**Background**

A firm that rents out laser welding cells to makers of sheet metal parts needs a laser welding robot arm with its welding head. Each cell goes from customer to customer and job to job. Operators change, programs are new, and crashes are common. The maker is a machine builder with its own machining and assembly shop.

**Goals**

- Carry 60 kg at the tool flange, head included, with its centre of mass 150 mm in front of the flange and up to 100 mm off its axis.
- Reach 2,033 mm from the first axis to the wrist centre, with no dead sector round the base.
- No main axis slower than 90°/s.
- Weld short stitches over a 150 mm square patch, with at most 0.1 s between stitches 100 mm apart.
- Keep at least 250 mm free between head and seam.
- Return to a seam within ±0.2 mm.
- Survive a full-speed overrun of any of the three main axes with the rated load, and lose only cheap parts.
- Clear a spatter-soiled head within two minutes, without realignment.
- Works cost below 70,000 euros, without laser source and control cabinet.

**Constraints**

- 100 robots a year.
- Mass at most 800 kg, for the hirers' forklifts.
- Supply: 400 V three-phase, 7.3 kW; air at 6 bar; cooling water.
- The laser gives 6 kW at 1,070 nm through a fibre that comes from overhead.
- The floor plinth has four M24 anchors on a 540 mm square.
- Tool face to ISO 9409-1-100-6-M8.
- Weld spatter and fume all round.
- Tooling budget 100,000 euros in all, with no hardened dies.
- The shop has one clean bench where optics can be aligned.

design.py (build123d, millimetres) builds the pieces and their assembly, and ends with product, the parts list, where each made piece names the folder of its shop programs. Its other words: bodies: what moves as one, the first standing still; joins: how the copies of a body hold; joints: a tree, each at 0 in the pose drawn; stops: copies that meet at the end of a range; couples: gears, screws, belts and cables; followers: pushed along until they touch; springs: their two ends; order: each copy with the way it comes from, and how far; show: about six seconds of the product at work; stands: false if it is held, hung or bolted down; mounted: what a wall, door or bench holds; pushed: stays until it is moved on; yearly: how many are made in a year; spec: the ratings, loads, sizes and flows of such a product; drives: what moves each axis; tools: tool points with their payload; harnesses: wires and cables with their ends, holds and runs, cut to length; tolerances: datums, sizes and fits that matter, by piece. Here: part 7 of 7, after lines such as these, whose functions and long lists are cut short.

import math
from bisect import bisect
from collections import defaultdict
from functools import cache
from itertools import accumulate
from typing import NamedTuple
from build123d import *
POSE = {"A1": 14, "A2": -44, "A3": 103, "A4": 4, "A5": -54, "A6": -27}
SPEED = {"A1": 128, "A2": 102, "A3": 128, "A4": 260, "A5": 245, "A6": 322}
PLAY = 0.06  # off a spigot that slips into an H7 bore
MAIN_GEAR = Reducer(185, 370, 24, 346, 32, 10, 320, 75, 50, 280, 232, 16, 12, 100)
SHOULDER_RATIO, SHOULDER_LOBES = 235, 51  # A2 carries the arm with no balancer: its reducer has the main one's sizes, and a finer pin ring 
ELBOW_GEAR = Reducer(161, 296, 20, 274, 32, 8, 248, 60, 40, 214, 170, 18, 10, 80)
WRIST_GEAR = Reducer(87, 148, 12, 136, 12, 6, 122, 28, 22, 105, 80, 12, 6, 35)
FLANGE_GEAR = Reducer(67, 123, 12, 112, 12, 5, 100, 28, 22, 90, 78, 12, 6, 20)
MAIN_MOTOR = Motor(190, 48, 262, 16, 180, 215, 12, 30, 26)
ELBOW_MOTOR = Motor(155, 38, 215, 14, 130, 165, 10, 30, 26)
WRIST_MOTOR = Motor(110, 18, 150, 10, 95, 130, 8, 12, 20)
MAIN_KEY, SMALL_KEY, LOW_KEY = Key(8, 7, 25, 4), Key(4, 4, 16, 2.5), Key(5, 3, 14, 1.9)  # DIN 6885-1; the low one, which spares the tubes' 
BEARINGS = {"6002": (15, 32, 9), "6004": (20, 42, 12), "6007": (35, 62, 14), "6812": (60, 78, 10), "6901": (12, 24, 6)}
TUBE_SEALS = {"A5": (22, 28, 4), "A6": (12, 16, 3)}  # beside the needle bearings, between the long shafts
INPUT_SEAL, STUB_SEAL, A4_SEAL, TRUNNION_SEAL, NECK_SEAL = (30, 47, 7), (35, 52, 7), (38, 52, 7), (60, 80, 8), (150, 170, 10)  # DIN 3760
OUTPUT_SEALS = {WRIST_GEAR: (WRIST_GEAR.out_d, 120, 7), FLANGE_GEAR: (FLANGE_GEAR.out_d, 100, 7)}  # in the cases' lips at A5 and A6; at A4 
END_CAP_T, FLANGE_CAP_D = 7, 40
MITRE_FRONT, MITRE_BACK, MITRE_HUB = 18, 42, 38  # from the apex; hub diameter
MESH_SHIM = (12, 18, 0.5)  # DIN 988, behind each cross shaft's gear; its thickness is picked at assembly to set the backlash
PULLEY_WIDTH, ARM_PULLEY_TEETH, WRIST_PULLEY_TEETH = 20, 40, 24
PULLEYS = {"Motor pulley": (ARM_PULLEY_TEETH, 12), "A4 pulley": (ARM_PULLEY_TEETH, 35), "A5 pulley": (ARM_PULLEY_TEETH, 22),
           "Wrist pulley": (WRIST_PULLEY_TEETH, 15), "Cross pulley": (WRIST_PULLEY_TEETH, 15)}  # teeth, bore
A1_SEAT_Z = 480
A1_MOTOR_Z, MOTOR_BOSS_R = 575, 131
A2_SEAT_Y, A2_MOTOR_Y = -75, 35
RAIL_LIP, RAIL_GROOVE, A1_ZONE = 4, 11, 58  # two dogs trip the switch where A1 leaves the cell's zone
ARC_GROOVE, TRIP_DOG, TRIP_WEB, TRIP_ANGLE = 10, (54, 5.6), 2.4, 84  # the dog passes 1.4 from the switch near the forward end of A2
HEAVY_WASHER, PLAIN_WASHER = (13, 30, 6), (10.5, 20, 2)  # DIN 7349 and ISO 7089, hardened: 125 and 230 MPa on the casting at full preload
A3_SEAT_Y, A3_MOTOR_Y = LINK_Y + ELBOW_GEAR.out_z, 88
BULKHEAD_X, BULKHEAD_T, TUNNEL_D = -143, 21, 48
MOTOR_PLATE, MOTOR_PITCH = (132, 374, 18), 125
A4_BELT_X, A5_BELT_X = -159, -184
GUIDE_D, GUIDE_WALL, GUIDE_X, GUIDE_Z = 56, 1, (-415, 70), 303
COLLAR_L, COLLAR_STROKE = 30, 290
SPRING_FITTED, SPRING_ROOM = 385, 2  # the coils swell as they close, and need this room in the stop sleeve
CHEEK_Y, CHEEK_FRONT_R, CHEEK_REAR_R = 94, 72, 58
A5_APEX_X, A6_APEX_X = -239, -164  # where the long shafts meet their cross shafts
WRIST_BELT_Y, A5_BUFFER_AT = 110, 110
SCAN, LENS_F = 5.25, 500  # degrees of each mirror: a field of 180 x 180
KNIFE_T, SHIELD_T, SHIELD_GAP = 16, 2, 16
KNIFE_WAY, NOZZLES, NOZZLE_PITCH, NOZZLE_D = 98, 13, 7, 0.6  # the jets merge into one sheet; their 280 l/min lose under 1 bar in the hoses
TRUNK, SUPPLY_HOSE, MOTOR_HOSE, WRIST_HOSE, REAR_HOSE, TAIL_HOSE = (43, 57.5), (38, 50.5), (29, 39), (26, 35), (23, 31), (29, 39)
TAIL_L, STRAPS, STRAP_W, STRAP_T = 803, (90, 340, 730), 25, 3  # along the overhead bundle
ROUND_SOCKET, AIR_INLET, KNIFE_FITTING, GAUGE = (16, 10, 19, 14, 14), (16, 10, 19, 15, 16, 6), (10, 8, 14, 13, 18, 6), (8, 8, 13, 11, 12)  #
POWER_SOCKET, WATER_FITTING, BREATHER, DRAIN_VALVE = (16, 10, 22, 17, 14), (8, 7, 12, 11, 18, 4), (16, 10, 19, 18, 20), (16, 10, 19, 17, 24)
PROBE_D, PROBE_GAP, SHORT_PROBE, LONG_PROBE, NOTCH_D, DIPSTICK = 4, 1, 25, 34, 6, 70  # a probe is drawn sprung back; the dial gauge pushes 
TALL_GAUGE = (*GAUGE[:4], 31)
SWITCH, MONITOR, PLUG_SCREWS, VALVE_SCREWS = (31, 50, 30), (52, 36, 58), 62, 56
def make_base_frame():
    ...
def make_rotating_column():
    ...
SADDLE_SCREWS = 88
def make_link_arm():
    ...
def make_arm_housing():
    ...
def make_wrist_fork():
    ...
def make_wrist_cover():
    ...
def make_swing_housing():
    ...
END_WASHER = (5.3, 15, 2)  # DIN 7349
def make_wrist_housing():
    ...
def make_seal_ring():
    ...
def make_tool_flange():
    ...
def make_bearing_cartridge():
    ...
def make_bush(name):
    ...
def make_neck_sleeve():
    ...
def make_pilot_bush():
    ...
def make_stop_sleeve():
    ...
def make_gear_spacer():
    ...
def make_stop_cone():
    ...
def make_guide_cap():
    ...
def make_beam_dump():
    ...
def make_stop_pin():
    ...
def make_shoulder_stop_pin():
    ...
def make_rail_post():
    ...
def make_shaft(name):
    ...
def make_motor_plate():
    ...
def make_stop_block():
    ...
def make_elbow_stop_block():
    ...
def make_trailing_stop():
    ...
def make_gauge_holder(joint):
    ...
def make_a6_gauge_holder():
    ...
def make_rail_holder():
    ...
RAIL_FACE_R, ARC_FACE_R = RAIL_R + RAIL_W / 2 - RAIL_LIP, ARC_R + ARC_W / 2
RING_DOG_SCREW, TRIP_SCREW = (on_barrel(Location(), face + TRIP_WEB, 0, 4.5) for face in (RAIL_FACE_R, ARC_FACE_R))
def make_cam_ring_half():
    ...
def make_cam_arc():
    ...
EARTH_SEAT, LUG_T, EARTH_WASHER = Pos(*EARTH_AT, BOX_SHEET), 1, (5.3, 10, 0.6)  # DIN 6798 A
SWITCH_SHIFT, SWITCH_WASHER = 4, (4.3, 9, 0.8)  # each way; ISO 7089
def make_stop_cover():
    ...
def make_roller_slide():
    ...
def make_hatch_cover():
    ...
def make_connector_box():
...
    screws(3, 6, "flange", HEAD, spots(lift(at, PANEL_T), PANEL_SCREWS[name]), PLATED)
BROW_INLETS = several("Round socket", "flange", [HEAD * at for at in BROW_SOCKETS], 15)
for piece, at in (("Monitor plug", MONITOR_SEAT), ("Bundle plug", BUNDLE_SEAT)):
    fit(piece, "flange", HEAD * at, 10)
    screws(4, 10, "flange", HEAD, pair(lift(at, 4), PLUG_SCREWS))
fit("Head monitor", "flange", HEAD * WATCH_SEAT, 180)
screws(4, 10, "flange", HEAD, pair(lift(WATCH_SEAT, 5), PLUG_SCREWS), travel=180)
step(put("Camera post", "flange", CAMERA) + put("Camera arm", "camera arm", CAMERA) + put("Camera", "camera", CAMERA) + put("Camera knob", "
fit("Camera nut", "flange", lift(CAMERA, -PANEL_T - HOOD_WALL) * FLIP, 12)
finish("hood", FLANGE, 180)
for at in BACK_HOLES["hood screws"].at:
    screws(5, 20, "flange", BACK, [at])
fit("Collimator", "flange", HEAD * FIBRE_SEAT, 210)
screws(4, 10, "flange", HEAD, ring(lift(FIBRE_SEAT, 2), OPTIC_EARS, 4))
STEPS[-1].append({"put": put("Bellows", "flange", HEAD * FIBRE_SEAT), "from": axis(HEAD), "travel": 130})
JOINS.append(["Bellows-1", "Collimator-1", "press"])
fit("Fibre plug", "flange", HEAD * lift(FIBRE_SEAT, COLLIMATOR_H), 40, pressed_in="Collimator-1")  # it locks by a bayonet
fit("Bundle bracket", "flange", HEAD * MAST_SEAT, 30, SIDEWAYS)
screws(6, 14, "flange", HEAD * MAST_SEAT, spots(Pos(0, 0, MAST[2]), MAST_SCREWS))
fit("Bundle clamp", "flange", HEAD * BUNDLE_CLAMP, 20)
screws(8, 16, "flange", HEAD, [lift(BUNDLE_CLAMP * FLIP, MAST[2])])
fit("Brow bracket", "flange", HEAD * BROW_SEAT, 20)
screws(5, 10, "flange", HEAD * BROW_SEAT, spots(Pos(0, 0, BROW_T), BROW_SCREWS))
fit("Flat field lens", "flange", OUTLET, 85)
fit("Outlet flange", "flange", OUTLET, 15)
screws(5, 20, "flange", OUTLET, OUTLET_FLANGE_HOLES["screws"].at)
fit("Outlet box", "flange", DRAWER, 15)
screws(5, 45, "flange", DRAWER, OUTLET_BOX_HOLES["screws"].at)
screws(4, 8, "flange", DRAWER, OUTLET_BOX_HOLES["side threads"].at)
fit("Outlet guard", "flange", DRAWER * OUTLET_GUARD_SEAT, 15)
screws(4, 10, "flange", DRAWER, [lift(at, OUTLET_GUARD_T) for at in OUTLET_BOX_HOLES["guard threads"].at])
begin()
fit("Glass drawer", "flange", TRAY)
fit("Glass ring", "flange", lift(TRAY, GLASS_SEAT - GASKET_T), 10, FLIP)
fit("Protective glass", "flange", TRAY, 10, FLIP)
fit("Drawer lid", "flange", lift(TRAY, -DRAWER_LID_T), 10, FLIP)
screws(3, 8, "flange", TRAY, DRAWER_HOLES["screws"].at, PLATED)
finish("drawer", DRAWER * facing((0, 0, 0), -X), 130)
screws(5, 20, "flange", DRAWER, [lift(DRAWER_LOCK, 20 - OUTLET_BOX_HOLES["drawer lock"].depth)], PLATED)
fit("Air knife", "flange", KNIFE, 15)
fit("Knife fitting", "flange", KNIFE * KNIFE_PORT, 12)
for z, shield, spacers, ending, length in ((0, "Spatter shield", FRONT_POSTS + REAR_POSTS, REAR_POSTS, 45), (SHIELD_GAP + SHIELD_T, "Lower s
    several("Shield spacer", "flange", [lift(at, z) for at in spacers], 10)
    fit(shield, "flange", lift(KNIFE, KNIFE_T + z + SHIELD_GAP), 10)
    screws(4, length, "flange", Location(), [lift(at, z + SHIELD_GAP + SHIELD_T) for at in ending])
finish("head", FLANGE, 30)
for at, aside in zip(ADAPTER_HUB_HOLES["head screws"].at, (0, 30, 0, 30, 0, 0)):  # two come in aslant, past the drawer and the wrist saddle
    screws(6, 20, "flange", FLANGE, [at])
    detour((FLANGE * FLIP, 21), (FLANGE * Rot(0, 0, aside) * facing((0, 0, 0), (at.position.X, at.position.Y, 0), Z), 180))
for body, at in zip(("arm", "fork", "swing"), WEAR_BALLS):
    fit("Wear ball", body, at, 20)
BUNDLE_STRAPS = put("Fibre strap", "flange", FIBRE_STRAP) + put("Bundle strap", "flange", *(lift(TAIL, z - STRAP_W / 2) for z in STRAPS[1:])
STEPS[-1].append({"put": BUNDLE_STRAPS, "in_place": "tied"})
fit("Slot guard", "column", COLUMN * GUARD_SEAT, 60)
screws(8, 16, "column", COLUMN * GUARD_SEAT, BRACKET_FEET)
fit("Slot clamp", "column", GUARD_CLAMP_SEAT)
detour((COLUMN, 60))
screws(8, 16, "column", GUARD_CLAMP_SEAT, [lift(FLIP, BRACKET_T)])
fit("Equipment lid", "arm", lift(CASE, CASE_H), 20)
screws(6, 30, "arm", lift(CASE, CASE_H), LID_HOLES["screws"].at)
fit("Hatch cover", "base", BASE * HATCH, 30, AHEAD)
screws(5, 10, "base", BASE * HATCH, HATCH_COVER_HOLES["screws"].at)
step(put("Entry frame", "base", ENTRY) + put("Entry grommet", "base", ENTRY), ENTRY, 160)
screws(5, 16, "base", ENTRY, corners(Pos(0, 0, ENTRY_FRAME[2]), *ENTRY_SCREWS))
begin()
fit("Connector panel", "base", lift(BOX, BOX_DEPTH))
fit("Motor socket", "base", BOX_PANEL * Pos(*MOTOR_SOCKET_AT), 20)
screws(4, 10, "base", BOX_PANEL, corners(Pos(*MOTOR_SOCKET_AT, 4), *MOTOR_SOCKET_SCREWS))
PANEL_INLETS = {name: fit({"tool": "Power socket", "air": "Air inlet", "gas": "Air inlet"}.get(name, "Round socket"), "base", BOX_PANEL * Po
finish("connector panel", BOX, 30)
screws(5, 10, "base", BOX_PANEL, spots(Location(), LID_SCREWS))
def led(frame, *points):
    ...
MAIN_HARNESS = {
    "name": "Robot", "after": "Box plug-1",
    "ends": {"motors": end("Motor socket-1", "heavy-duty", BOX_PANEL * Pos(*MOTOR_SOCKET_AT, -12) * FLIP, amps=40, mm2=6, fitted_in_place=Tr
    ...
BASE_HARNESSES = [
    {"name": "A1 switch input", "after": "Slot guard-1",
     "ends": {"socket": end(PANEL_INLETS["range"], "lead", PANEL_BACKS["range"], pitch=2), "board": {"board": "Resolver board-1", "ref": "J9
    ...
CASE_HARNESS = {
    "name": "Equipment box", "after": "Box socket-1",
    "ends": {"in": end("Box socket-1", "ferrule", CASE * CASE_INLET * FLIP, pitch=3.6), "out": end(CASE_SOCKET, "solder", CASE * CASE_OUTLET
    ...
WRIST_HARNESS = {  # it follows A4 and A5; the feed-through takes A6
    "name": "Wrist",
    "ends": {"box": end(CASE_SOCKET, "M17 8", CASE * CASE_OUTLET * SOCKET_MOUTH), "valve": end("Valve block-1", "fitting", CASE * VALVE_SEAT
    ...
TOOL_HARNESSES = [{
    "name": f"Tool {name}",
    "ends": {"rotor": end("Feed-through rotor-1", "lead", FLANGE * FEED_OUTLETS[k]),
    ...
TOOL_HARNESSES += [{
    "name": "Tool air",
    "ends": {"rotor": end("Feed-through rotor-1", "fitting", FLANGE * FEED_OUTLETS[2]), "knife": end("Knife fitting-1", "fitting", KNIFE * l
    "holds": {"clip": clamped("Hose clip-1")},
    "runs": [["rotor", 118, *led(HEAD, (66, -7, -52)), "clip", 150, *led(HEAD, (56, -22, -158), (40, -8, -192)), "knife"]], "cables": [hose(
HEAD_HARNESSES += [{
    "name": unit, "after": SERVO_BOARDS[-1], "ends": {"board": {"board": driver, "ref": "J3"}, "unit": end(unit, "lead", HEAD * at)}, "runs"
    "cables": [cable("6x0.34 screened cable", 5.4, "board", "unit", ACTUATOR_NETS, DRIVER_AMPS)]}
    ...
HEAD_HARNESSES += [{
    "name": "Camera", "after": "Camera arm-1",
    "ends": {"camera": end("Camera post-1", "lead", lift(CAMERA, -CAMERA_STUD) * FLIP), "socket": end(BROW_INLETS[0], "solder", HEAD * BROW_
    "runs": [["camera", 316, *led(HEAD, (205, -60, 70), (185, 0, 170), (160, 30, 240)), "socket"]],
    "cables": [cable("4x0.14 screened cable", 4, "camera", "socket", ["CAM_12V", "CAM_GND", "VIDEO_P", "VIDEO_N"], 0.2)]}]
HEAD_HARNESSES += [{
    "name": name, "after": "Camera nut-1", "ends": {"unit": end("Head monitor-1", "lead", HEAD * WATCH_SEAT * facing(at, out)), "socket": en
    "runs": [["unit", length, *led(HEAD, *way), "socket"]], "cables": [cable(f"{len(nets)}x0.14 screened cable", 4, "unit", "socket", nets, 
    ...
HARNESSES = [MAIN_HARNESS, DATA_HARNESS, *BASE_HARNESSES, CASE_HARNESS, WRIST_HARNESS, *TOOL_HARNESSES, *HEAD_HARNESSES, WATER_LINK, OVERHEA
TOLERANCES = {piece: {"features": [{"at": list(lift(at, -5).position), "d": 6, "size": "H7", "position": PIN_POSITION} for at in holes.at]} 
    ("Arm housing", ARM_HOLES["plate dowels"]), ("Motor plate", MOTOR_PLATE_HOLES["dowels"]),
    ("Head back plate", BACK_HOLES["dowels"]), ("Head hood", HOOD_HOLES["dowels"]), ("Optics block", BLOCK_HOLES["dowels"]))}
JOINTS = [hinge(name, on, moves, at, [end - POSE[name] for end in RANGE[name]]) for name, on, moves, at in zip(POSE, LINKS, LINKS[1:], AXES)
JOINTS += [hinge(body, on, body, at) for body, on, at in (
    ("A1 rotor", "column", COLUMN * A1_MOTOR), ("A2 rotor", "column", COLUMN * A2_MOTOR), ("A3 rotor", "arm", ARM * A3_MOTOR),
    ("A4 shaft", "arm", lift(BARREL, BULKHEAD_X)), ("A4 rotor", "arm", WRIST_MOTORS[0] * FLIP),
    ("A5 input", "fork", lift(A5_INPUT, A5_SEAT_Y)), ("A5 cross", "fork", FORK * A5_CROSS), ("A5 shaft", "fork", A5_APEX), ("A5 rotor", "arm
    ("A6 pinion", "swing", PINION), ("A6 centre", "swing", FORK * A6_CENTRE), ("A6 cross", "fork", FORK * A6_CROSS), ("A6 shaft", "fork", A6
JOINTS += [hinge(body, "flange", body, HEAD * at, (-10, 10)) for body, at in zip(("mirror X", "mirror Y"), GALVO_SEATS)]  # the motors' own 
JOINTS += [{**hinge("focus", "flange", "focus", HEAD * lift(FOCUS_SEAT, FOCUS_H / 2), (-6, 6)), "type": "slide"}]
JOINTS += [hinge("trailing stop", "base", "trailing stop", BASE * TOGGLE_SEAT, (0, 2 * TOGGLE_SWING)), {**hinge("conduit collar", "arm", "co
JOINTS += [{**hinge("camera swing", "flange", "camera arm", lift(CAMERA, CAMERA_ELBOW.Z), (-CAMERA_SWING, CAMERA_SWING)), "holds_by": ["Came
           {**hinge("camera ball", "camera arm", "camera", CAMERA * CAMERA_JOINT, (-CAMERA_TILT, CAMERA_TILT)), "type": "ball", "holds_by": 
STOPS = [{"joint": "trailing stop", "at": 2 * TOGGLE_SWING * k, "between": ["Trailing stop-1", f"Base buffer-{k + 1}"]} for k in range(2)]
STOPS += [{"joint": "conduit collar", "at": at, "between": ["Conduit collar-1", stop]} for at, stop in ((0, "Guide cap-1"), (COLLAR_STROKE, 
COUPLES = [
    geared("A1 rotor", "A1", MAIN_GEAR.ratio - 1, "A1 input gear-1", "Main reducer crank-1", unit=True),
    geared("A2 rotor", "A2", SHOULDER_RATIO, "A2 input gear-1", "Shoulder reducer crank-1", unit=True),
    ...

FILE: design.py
# motor torque x ratio x 0.85 on the main axes and x 0.75 in the wrist, or the reducer's own rating where that is lower
DRIVES = [{"joint": joint, "by": [f"{size} motor housing-{k}", f"{size} motor rotor-{k}"], "rated": rated, "peak": peak, "speed": SPEED[joint], "brake": True, **more}
          for joint, size, k, rated, peak, more in (("A1", "Main", 1, 3450, 8600, {}), ("A2", "Main", 2, 4390, 10900, {}), ("A3", "Elbow", 1, 1560, 3900, {}),
                                                    ("A4", "Wrist", 1, 260, 650, {}), ("A5", "Wrist", 2, 250, 620, {"with": "A4"}), ("A6", "Wrist", 3, 122, 244, {"with": "A4"}))]
DRIVES += [{"joint": f"mirror {name}", "by": [f"Galvanometer-{k}", f"Scan mirror-{k}"], "rated": 0.05, "peak": 0.2, "speed": 1500} for k, name in ((1, "X"), (2, "Y"))]
DRIVES += [{"joint": "focus", "by": ["Focus drive-1", "Focus lens-1"], "rated": 8, "peak": 25, "speed": 300}]
SHOW = [
    {"move": {"A1": -20, "A2": -34, "A3": -14, "A4": 15, "A5": 24, "A6": 20}, "seconds": 1.3},
    {"move": {"A1": -45, "A2": 6, "A3": -22, "A4": 25, "A5": 4, "A6": 8, "mirror X": SCAN, "mirror Y": -SCAN, "focus": 4}, "seconds": 1.1},
    {"move": {"A1": -8, "A2": -5, "A3": 8, "A4": 0, "A5": -6, "A6": 24, "mirror X": -SCAN, "mirror Y": SCAN, "focus": -4}, "seconds": 1.4, "steady": True},
    {"move": {"A1": 30, "A2": 6, "A3": -22, "A4": -25, "A5": 4, "A6": 38, "mirror X": SCAN, "mirror Y": -SCAN, "focus": 4}, "seconds": 1.4, "steady": True},
    {"move": {name: 0 for name in (*POSE, "mirror X", "mirror Y", "focus")}, "seconds": 1.2},
]

def copies(piece, shape):
    return [at * shape for at in PLACES[piece]]


INPUT_REACH = {"A1": A1_MOTOR_Z - A1_SEAT_Z - gear_levels(MAIN_GEAR)[0][0], "A2": A2_MOTOR_Y - A2_SEAT_Y + gear_levels(MAIN_GEAR)[0][1],
               "A3": A3_MOTOR_Y - A3_SEAT_Y + gear_levels(ELBOW_GEAR)[0][1]}

if __name__ == "__main__":
    assembly = Compound(children=[
        *copies("Base frame", make_base_frame()),  # Base frame
        *copies("Rotating column", make_rotating_column()),  # Rotating column
        *copies("Link arm", make_link_arm()),  # Link arm
        *copies("Arm housing", make_arm_housing()),  # Arm housing
        *copies("Wrist fork", make_wrist_fork()),  # Wrist fork
        *copies("Wrist cover", make_wrist_cover()),  # Wrist cover
        *copies("Swing housing", make_swing_housing()),  # Swing housing
        *copies("Wrist housing", make_wrist_housing()),  # Wrist housing
        *copies("Seal ring", make_seal_ring()),  # Seal ring
        *copies("Motor plate", make_motor_plate()),  # Motor plate
        *copies("Tool flange", make_tool_flange()),  # Tool flange
        *copies("Bearing cartridge", make_bearing_cartridge()),  # Bearing cartridge
        *copies("Bearing bush", make_bush("Bearing bush")),  # Bearing bush
        *copies("Pinion bush", make_bush("Pinion bush")),  # Pinion bush
        *copies("Pilot bush", make_pilot_bush()),  # Pilot bush
        *copies("Gear spacer", make_gear_spacer()),  # Gear spacer
        *copies("Neck sleeve", make_neck_sleeve()),  # Neck sleeve
        *copies("Cross shaft", make_shaft("cross")),  # Cross shaft
        *copies("Pinion shaft", make_shaft("pinion")),  # Pinion shaft
        *copies("A5 input shaft", make_shaft("A5 input")),  # A5 input shaft
        *copies("A4 motor shaft", make_shaft("A4 motor")),  # A4 motor shaft
        *copies("A5 motor shaft", make_shaft("A5 motor")),  # A5 motor shaft
        *copies("A4 shaft", make_shaft("A4")),  # A4 shaft
        *copies("A5 shaft", make_shaft("A5")),  # A5 shaft
        *copies("A6 shaft", make_shaft("A6")),  # A6 shaft
        *copies("Stop pin", make_stop_pin()),  # Stop pin
        *copies("Shoulder stop pin", make_shoulder_stop_pin()),  # Shoulder stop pin
        *copies("Stop block", make_stop_block()),  # Stop block
        *copies("Base stop block", make_stop_block()),  # Base stop block
        *copies("Elbow stop block", make_elbow_stop_block()),  # Elbow stop block
        *copies("Stop cone", make_stop_cone()),  # Stop cone
        *copies("Trailing stop", make_trailing_stop()),  # Trailing stop
        *copies("Stop cover", make_stop_cover()),  # Stop cover
        *copies("Hatch cover", make_hatch_cover()),  # Hatch cover
        *copies("Roller slide", make_roller_slide()),  # Roller slide
        *copies("A2 gauge holder", make_gauge_holder("A2")),  # A2 gauge holder
        *copies("A3 gauge holder", make_gauge_holder("A3")),  # A3 gauge holder
        *copies("A6 gauge holder", make_a6_gauge_holder()),  # A6 gauge holder
        *copies("Rail post", make_rail_post()),  # Rail post
        *copies("Rail holder", make_rail_holder()),  # Rail holder
        *copies("Cam ring half", make_cam_ring_half()),  # Cam ring half
        *copies("Cam arc", make_cam_arc()),  # Cam arc
        *copies("Connector box", make_connector_box()),  # Connector box
        *copies("Connector panel", make_connector_panel()),  # Connector panel
        *copies("Shoulder bracket", make_shoulder_bracket()),  # Shoulder bracket
        *copies("Slot guard", make_slot_guard()),  # Slot guard
        *copies("Bundle bracket", make_bundle_bracket()),  # Bundle bracket
        *copies("Brow bracket", make_brow_bracket()),  # Brow bracket
        *copies("Box carrier", make_box_carrier()),  # Box carrier
        *copies("Hose arm", make_hose_arm()),  # Hose arm
        *copies("Guide tube", make_guide_tube()),  # Guide tube
        *copies("Stop sleeve", make_stop_sleeve()),  # Stop sleeve
        *copies("Guide cap", make_guide_cap()),  # Guide cap
        *copies("Return spring", make_return_spring()),  # Return spring
        *copies("Equipment box", make_equipment_box()),  # Equipment box
        *copies("Equipment lid", make_equipment_lid()),  # Equipment lid
        *copies("Adapter disc", make_adapter_disc()),  # Adapter disc
        *copies("Adapter hub", make_adapter_hub()),  # Adapter hub
        *copies("Head back plate", make_head_back_plate()),  # Head back plate
        *copies("Head hood", make_head_hood()),  # Head hood
        *copies("Front panel", make_panel("front")),  # Front panel
        *copies("Chin panel", make_panel("chin")),  # Chin panel
        *copies("Side panel", make_panel("side")),  # Side panel
        *copies("Optics block", make_optics_block()),  # Optics block
        *copies("Beam dump", make_beam_dump()),  # Beam dump
        *copies("Outlet flange", make_outlet_flange()),  # Outlet flange
        *copies("Outlet box", make_outlet_box()),  # Outlet box
        *copies("Glass drawer", make_glass_drawer()),  # Glass drawer
        *copies("Drawer lid", make_drawer_lid()),  # Drawer lid
        *copies("Air knife", make_air_knife()),  # Air knife
        *copies("Spatter shield", make_spatter_shield()),  # Spatter shield
        *copies("Lower shield", make_spatter_shield(lower=True)),  # Lower shield
        *copies("Outlet guard", make_outlet_guard()),  # Outlet guard
        *copies("Resolver board", make_resolver_board()),  # Resolver board
        *copies("Scanner board", make_scanner_board()),  # Scanner board
        *copies("Main reducer closed pin ring", make_closed_pin_ring()),  # Main reducer closed pin ring
        *copies("Main reducer carrier", make_carrier(MAIN_GEAR)),  # Main reducer carrier
        *copies("Main reducer disc", make_cycloid_disc(MAIN_GEAR)),  # Main reducer disc
        *copies("Main reducer crank", make_crank(MAIN_GEAR)),  # Main reducer crank
        *copies("Main reducer bearing", make_main_bearing(MAIN_GEAR)),  # Main reducer bearing
        *copies("A1 input gear", make_input_gear(INPUT_REACH["A1"])),  # A1 input gear
        *copies("Shoulder reducer pin ring", make_pin_ring(MAIN_GEAR)),  # Shoulder reducer pin ring
        *copies("Shoulder reducer carrier", make_carrier(MAIN_GEAR)),  # Shoulder reducer carrier
        *copies("Shoulder reducer disc", make_cycloid_disc(MAIN_GEAR, SHOULDER_LOBES)),  # Shoulder reducer disc
        *copies("Shoulder reducer crank", make_crank(MAIN_GEAR)),  # Shoulder reducer crank
        *copies("Shoulder reducer bearing", make_main_bearing(MAIN_GEAR)),  # Shoulder reducer bearing
        *copies("A2 input gear", make_input_gear(INPUT_REACH["A2"])),  # A2 input gear
        *copies("Elbow reducer pin ring", make_pin_ring(ELBOW_GEAR)),  # Elbow reducer pin ring
        *copies("Elbow reducer carrier", make_carrier(ELBOW_GEAR)),  # Elbow reducer carrier
        *copies("Elbow reducer disc", make_cycloid_disc(ELBOW_GEAR)),  # Elbow reducer disc
        *copies("Elbow reducer crank", make_crank(ELBOW_GEAR)),  # Elbow reducer crank
        *copies("Elbow reducer bearing", make_main_bearing(ELBOW_GEAR)),  # Elbow reducer bearing
        *copies("A3 input gear", make_input_gear(INPUT_REACH["A3"])),  # A3 input gear
        *copies("Wrist reducer case", make_wrist_reducer_case(WRIST_GEAR)),  # Wrist reducer case
        *copies("Wrist reducer output", make_wrist_reducer_output(WRIST_GEAR)),  # Wrist reducer output
        *copies("Wrist reducer input", make_wrist_reducer_input(WRIST_GEAR)),  # Wrist reducer input
        *copies("Flange reducer case", make_wrist_reducer_case(FLANGE_GEAR)),  # Flange reducer case
        *copies("Flange reducer output", make_wrist_reducer_output(FLANGE_GEAR)),  # Flange reducer output
        *copies("Flange reducer input", make_wrist_reducer_input(FLANGE_GEAR)),  # Flange reducer input
        *copies("Main motor housing", make_motor_housing(MAIN_MOTOR)),  # Main motor housing
        *copies("Main motor stator", make_motor_ring(MAIN_MOTOR, 0)),  # Main motor stator
        *copies("Main motor brake", make_motor_ring(MAIN_MOTOR, 1)),  # Main motor brake
        *copies("Main motor resolver", make_motor_ring(MAIN_MOTOR, 2)),  # Main motor resolver
        *copies("Main motor rotor", make_motor_rotor(MAIN_MOTOR)),  # Main motor rotor
        *copies("Elbow motor housing", make_motor_housing(ELBOW_MOTOR)),  # Elbow motor housing
        *copies("Elbow motor stator", make_motor_ring(ELBOW_MOTOR, 0)),  # Elbow motor stator
        *copies("Elbow motor brake", make_motor_ring(ELBOW_MOTOR, 1)),  # Elbow motor brake
        *copies("Elbow motor resolver", make_motor_ring(ELBOW_MOTOR, 2)),  # Elbow motor resolver
        *copies("Elbow motor rotor", make_motor_rotor(ELBOW_MOTOR)),  # Elbow motor rotor
        *copies("Wrist motor housing", make_motor_housing(WRIST_MOTOR)),  # Wrist motor housing
        *copies("Wrist motor stator", make_motor_ring(WRIST_MOTOR, 0)),  # Wrist motor stator
        *copies("Wrist motor brake", make_motor_ring(WRIST_MOTOR, 1)),  # Wrist motor brake
        *copies("Wrist motor resolver", make_motor_ring(WRIST_MOTOR, 2)),  # Wrist motor resolver
        *copies("Wrist motor rotor", make_motor_rotor(WRIST_MOTOR)),  # Wrist motor rotor
        *copies("Mitre gear bore 12", make_mitre_gear(12, back=MITRE_BACK - MESH_SHIM[2])),  # Mitre gear bore 12
        *copies("Mitre gear bore 20", make_mitre_gear(20)),  # Mitre gear bore 20
        *copies("Pinned mitre gear", make_mitre_gear(12, True)),  # Pinned mitre gear
        *copies("Motor pulley", make_pulley(*PULLEYS["Motor pulley"], False)),  # Motor pulley
        *copies("A4 pulley", make_pulley(*PULLEYS["A4 pulley"], hub=(42, 0, BULKHEAD_X - A4_BELT_X))),  # A4 pulley
        *copies("A5 pulley", make_pulley(*PULLEYS["A5 pulley"], turn=-POSE["A4"])),  # A5 pulley
        *copies("Wrist pulley", make_pulley(*PULLEYS["Wrist pulley"], hub=(20, CHEEK_Y - WRIST_BELT_Y, 0))),  # Wrist pulley
        *copies("Cross pulley", make_pulley(*PULLEYS["Cross pulley"], False, (20, CHEEK_Y - WRIST_BELT_Y, 0), -3)),  # Cross pulley
        *copies("Set screw", make_set_screw()),  # Set screw
        *copies("Clinch nut", make_clinch_nut()),  # Clinch nut
        *copies("Camera nut", make_nut(8, 13, 6.8)),  # Camera nut
        *copies("Nut M4", make_nut(4, 7, 3.2)),  # Nut M4
        *copies("Washer M4", make_sleeve(*SWITCH_WASHER)),  # Washer M4
        *copies("Tension roller", make_tension_roller()),  # Tension roller
        *copies("Arm belt", make_belt("Arm belt", ARM_PULLEY_TEETH, MOTOR_PITCH)),  # Arm belt

        *copies("A5 belt", make_belt("A5 belt", WRIST_PULLEY_TEETH, -A5_APEX_X)),  # A5 belt
        *copies("A6 belt", make_belt("A6 belt", WRIST_PULLEY_TEETH, -A6_APEX_X)),  # A6 belt
        *copies("Bearing 6002 outer", make_bearing_ring("6002", True)),  # Bearing 6002 outer
        *copies("Bearing 6002 inner", make_bearing_ring("6002", False)),  # Bearing 6002 inner
        *copies("Bearing 6004 outer", make_bearing_ring("6004", True)),  # Bearing 6004 outer
        *copies("Bearing 6004 inner", make_bearing_ring("6004", False)),  # Bearing 6004 inner
        *copies("Bearing 6007 outer", make_bearing_ring("6007", True)),  # Bearing 6007 outer
        *copies("Bearing 6007 inner", make_bearing_ring("6007", False)),  # Bearing 6007 inner
        *copies("Bearing 6812 outer", make_bearing_ring("6812", True)),  # Bearing 6812 outer
        *copies("Bearing 6812 inner", make_bearing_ring("6812", False)),  # Bearing 6812 inner
        *copies("Bearing 6901 outer", make_bearing_ring("6901", True)),  # Bearing 6901 outer
        *copies("Bearing 6901 inner", make_bearing_ring("6901", False)),  # Bearing 6901 inner
        *copies("Needle bearing HK 2210", make_needle_bearing("HK 2210")),  # Needle bearing HK 2210
        *copies("Needle bearing HK 1210", make_needle_bearing("HK 1210")),  # Needle bearing HK 1210
        *copies("A5 shaft seal", make_seal(*TUBE_SEALS["A5"])),  # A5 shaft seal
        *copies("A6 shaft seal", make_seal(*TUBE_SEALS["A6"])),  # A6 shaft seal
        *copies("Input seal", make_seal(*INPUT_SEAL)),  # Input seal
        *copies("Stub seal", make_seal(*STUB_SEAL)),  # Stub seal
        *copies("A4 shaft seal", make_seal(*A4_SEAL)),  # A4 shaft seal
        *copies("Trunnion seal", make_seal(*TRUNNION_SEAL)),  # Trunnion seal
        *copies("Neck seal", make_seal(*NECK_SEAL)),  # Neck seal
        *copies("A5 output seal", make_seal(*OUTPUT_SEALS[WRIST_GEAR])),  # A5 output seal
        *copies("A6 output seal", make_seal(*OUTPUT_SEALS[FLANGE_GEAR])),  # A6 output seal
        *copies("Main key", make_key(MAIN_KEY)),  # Main key
        *copies("Small key", make_key(SMALL_KEY)),  # Small key
        *copies("Low key", make_key(LOW_KEY)),  # Low key
        *copies("Oil plug", make_oil_plug()),  # Oil plug
        *copies("Breather", make_probe(BREATHER, DIPSTICK)),  # Breather
        *copies("Drain valve", make_fitting(*DRAIN_VALVE)),  # Drain valve
        *copies("Drain fitting", make_fitting(*AIR_INLET)),  # Drain fitting
        *copies("Relief valve", make_fitting(*GAUGE)),  # Relief valve
        *copies("Gauge cartridge", make_probe(GAUGE, SHORT_PROBE)),  # Gauge cartridge
        *copies("Long gauge cartridge", make_probe(GAUGE, LONG_PROBE)),  # Long gauge cartridge
        *copies("Tall gauge cartridge", make_probe(TALL_GAUGE, SHORT_PROBE)),  # Tall gauge cartridge
        *copies("Base buffer", make_buffer("Base buffer")),  # Base buffer
        *copies("Main buffer", make_buffer("Main buffer")),  # Main buffer
        *copies("Elbow buffer", make_buffer("Elbow buffer")),  # Elbow buffer
        *copies("Wrist buffer", make_buffer("Wrist buffer")),  # Wrist buffer
        *copies("Heavy washer", make_sleeve(*HEAVY_WASHER)),  # Heavy washer
        *copies("Plain washer", make_sleeve(*PLAIN_WASHER)),  # Plain washer
        *copies("End washer", make_sleeve(*END_WASHER)),  # End washer
        *copies("Mesh shim", make_sleeve(MESH_SHIM[0] + PLAY, *MESH_SHIM[1:])),  # Mesh shim
        *copies("Belt window plug", make_belt_window_plug()),  # Belt window plug
        *copies("End cap", make_end_cap(BEARINGS["6901"][1])),  # End cap
        *copies("Flange cap", make_end_cap(FLANGE_CAP_D)),  # Flange cap
        *copies("Cover cap", make_cover_cap()),  # Cover cap
        *copies("Standoff", make_standoff()),  # Standoff
        *copies("Shield spacer", make_sleeve(4.3, 12, SHIELD_GAP)),  # Shield spacer
        *copies("Motor socket", make_motor_socket()),  # Motor socket
        *copies("Entry frame", make_entry_frame()),  # Entry frame
        *copies("Entry grommet", make_entry_grommet()),  # Entry grommet
        *copies("Round socket", make_fitting(*ROUND_SOCKET)),  # Round socket
        *copies("Power socket", make_fitting(*POWER_SOCKET)),  # Power socket
        *copies("Air inlet", make_fitting(*AIR_INLET)),  # Air inlet
        *copies("Knife fitting", make_fitting(*KNIFE_FITTING)),  # Knife fitting
        *copies("Water fitting", make_fitting(*WATER_FITTING)),  # Water fitting
        *copies("Gallery plug", make_gallery_plug()),  # Gallery plug
        *copies("Earth lock washer", make_sleeve(*EARTH_WASHER)),  # Earth lock washer
        *copies("Trip dog", make_trip_dog(ARC_FACE_R, ARC_GROOVE, 14, TRIP_SCREW)),  # Trip dog
        *copies("Ring dog", make_trip_dog(RAIL_FACE_R, RAIL_GROOVE, 19, RING_DOG_SCREW)),  # Ring dog
        *copies("Range switch", make_range_switch()),  # Range switch
        *copies("Valve block", make_valve_block()),  # Valve block
        *copies("Box socket", make_box_socket()),  # Box socket
        *copies("Box plug", make_box_plug()),  # Box plug
        *copies("Scanner supply", make_block_unit(CONVERTER, CONVERTER_SCREWS, 4)),  # Scanner supply
        *copies("Monitor plug", make_monitor_plug()),  # Monitor plug
        *copies("Head monitor", make_block_unit(WATCH, PLUG_SCREWS, 4, 5)),  # Head monitor
        *copies("Bundle plug", make_bundle_plug()),  # Bundle plug
        *copies("Floor clamp", make_post_clamp(*POST_CLAMPS["Floor clamp"])),  # Floor clamp
        *copies("Loop clamp", make_post_clamp(*POST_CLAMPS["Loop clamp"])),  # Loop clamp
        *copies("Slot clamp", make_post_clamp(*POST_CLAMPS["Slot clamp"])),  # Slot clamp
        *copies("Supply clamp", make_post_clamp(*POST_CLAMPS["Supply clamp"])),  # Supply clamp
        *copies("Nose clamp", make_post_clamp(*POST_CLAMPS["Nose clamp"])),  # Nose clamp
        *copies("Motor hose clamp", make_post_clamp(*POST_CLAMPS["Motor hose clamp"])),  # Motor hose clamp
        *copies("Pocket clamp", make_post_clamp(*POST_CLAMPS["Pocket clamp"])),  # Pocket clamp
        *copies("Arm clamp", make_post_clamp(*POST_CLAMPS["Arm clamp"])),  # Arm clamp
        *copies("Bracket clamp", make_bracket_clamp()),  # Bracket clamp
        *copies("Guide clamp", make_post_clamp(*POST_CLAMPS["Guide clamp"])),  # Guide clamp
        *copies("Box clamp", make_post_clamp(*POST_CLAMPS["Box clamp"])),  # Box clamp
        *copies("Bundle clamp", make_post_clamp(*POST_CLAMPS["Bundle clamp"])),  # Bundle clamp
        *copies("Link saddle", make_saddle_clamp(SUPPLY_HOSE[1], SADDLE_H, SADDLE_SCREWS / 2)),  # Link saddle
        *copies("Wrist saddle", make_wrist_saddle()),  # Wrist saddle
        *copies("Hose ring", make_hose_ring()),  # Hose ring
        *copies("Hose ring cap", make_hose_ring_cap()),  # Hose ring cap
        *copies("Feed-through rotor", make_feed_rotor()),  # Feed-through rotor
        *copies("Feed-through stator", make_feed_stator()),  # Feed-through stator
        *copies("Hose clip", make_hose_clip(8)),  # Hose clip
        *copies("Water clip", make_hose_clip(6)),  # Water clip
        *copies("Conduit collar", make_sleeve(WRIST_HOSE[1], GUIDE_D - 2 * GUIDE_WALL - 0.5, COLLAR_L)),  # Conduit collar
        *copies("Wear ball", make_wear_ball()),  # Wear ball
        *copies("Guide trumpet", make_guide_trumpet()),  # Guide trumpet
        *copies("Bundle strap", make_sleeve(TAIL_HOSE[1], TAIL_HOSE[1] + 2 * STRAP_T, STRAP_W)),  # Bundle strap
        *copies("Fibre strap", make_fibre_strap()),  # Fibre strap
        *copies("Galvanometer", make_galvanometer()),  # Galvanometer
        *copies("Scan mirror", make_scan_mirror()),  # Scan mirror
        *copies("Focus drive", make_focus_drive()),  # Focus drive
        *copies("Focus lens", make_focus_lens()),  # Focus lens
        *copies("Folding mirror", make_folding_mirror()),  # Folding mirror
        *copies("Collimator", make_collimator()),  # Collimator
        *copies("Bellows", make_bellows()),  # Bellows
        *copies("Fibre plug", make_fibre_plug()),  # Fibre plug
        *copies("Flat field lens", make_flat_field_lens()),  # Flat field lens
        *copies("Glass ring", make_glass_ring()),  # Glass ring
        *copies("Protective glass", make_protective_glass()),  # Protective glass
        *copies("Camera arm", make_camera_arm()),  # Camera arm
        *copies("Camera post", make_camera_post()),  # Camera post
        *copies("Camera", make_camera()),  # Camera

        *copies("Camera knob", make_camera_knob()),  # Camera knob
        *copies("Screw M8x16", make_screw(8, 16)),  # Screw M8x16
        *copies("Dowel 12x32", make_dowel(12, 32)),  # Dowel 12x32
        *copies("Dowel 16x40", make_dowel(16, 40)),  # Dowel 16x40
        *copies("Dowel 20x85", make_dowel(20, 85)),  # Dowel 20x85
        *copies("Screw M6x12", make_screw(6, 12)),  # Screw M6x12
        *copies("Plated screw M5x10", make_screw(5, 10)),  # Plated screw M5x10
        *copies("Plated screw M5x12", make_screw(5, 12)),  # Plated screw M5x12
        *copies("Screw M3x6", make_screw(3, 6)),  # Screw M3x6
        *copies("Painted screw M10x45", make_screw(10, 45)),  # Painted screw M10x45
        *copies("Screw M12x50", make_screw(12, 50)),  # Screw M12x50
        *copies("Screw M12x35", make_screw(12, 35)),  # Screw M12x35
        *copies("Screw M6x25", make_screw(6, 25)),  # Screw M6x25
        *copies("Screw M6x20", make_screw(6, 20)),  # Screw M6x20
        *copies("Plated screw M3x8", make_screw(3, 8)),  # Plated screw M3x8
        *copies("Screw M12x90", make_screw(12, 90)),  # Screw M12x90
        *copies("Screw M4x40", make_screw(4, 40)),  # Screw M4x40
        *copies("Screw M4x30", make_screw(4, 30)),  # Screw M4x30
        *copies("Painted screw M10x90", make_screw(10, 90)),  # Painted screw M10x90
        *copies("Painted screw M12x70", make_screw(12, 70)),  # Painted screw M12x70
        *copies("Screw M6x45", make_screw(6, 45)),  # Screw M6x45
        *copies("Screw M6x16", make_screw(6, 16)),  # Screw M6x16
        *copies("Screw M6x14", make_screw(6, 14)),  # Screw M6x14
        *copies("Painted screw M12x50", make_screw(12, 50)),  # Painted screw M12x50
        *copies("Painted screw M8x80", make_screw(8, 80)),  # Painted screw M8x80
        *copies("Painted screw M8x40", make_screw(8, 40)),  # Painted screw M8x40
        *copies("Painted screw M10x110", make_screw(10, 110)),  # Painted screw M10x110
        *copies("Screw M10x30", make_screw(10, 30)),  # Screw M10x30
        *copies("Dowel 4x36", make_dowel(4, 36)),  # Dowel 4x36
        *copies("Screw M5x12", make_screw(5, 12)),  # Screw M5x12
        *copies("Screw M6x30", make_screw(6, 30)),  # Screw M6x30
        *copies("Screw M5x25", make_screw(5, 25)),  # Screw M5x25
        *copies("Screw M5x20", make_screw(5, 20)),  # Screw M5x20
        *copies("Screw M5x16", make_screw(5, 16)),  # Screw M5x16
        *copies("Screw M5x14", make_screw(5, 14)),  # Screw M5x14
        *copies("Screw M5x30", make_screw(5, 30)),  # Screw M5x30
        *copies("Screw M8x120", make_screw(8, 120)),  # Screw M8x120
        *copies("Dowel 6x20", make_dowel(6, 20)),  # Dowel 6x20
        *copies("Diamond pin", make_diamond_pin(6, 20)),  # Diamond pin
        *copies("Screw M8x25", make_screw(8, 25)),  # Screw M8x25
        *copies("Screw M8x14", make_screw(8, 14)),  # Screw M8x14
        *copies("Screw M8x20", make_screw(8, 20)),  # Screw M8x20
        *copies("Screw M4x10", make_screw(4, 10)),  # Screw M4x10
        *copies("Screw M5x10", make_screw(5, 10)),  # Screw M5x10
        *copies("Dowel 8x16", make_dowel(8, 16)),  # Dowel 8x16
        *copies("Screw M8x30", make_screw(8, 30)),  # Screw M8x30
        *copies("Screw M4x8", make_screw(4, 8)),  # Screw M4x8
        *copies("Screw M4x12", make_screw(4, 12)),  # Screw M4x12
        *copies("Screw M4x60", make_screw(4, 60)),  # Screw M4x60
        *copies("Screw M4x45", make_screw(4, 45)),  # Screw M4x45
        *copies("Plated screw M5x20", make_screw(5, 20)),  # Plated screw M5x20
        *copies("Screw M5x45", make_screw(5, 45)),  # Screw M5x45
        *copies("Screw M8x80", make_screw(8, 80)),  # Screw M8x80
        *copies("Screw M5x50", make_screw(5, 50)),  # Screw M5x50
        *copies("Plated screw M3x6", make_screw(3, 6)),  # Plated screw M3x6
    ])

product = {
    "name": "Six-axis laser welding robot with scanner head",
    "yearly": 100,
    "pieces": {name: PIECES[name] for name in PLACES},
    "bodies": BODIES,
    "joins": JOINS,
    "joints": JOINTS,
    "stops": STOPS,
    "followers": [{"joint": "trailing stop", "between": ["Trailing stop-1", "Stop cone-1"], "pushed": True}],
    "springs": [{"copy": "Return spring-1", "from": ["conduit collar", *led(GUIDE, (0, 0, COLLAR_L))], "to": ["arm", *led(GUIDE, (0, 0, COLLAR_L + SPRING_FITTED))]}],
    "couples": COUPLES,
    "drives": DRIVES,
    "tools": [{"on": "Tool flange-1", "at": list(FLANGE.position), "payload_kg": 60}],
    "harnesses": HARNESSES,
    "tolerances": TOLERANCES,
    "order": STEPS[0],
    "show": SHOW,
    "stands": False,
    "mounted": ["Base frame-1"],
    "spec": {"grams": 720000,
             "volts": 400, "watts": 7300, "mates": [["Tool flange-1", "PCD 100"]],
             "flows": [{"of": "air", "bar": 6, "in": led(KNIFE * KNIFE_PORT, (0, 0, 10))[0], "out": led(KNIFE * KNIFE_HOLES["nozzles"].at[-1], (0, 0, -1))[0], "bore": 0.9 * NOZZLE_D}]},
}
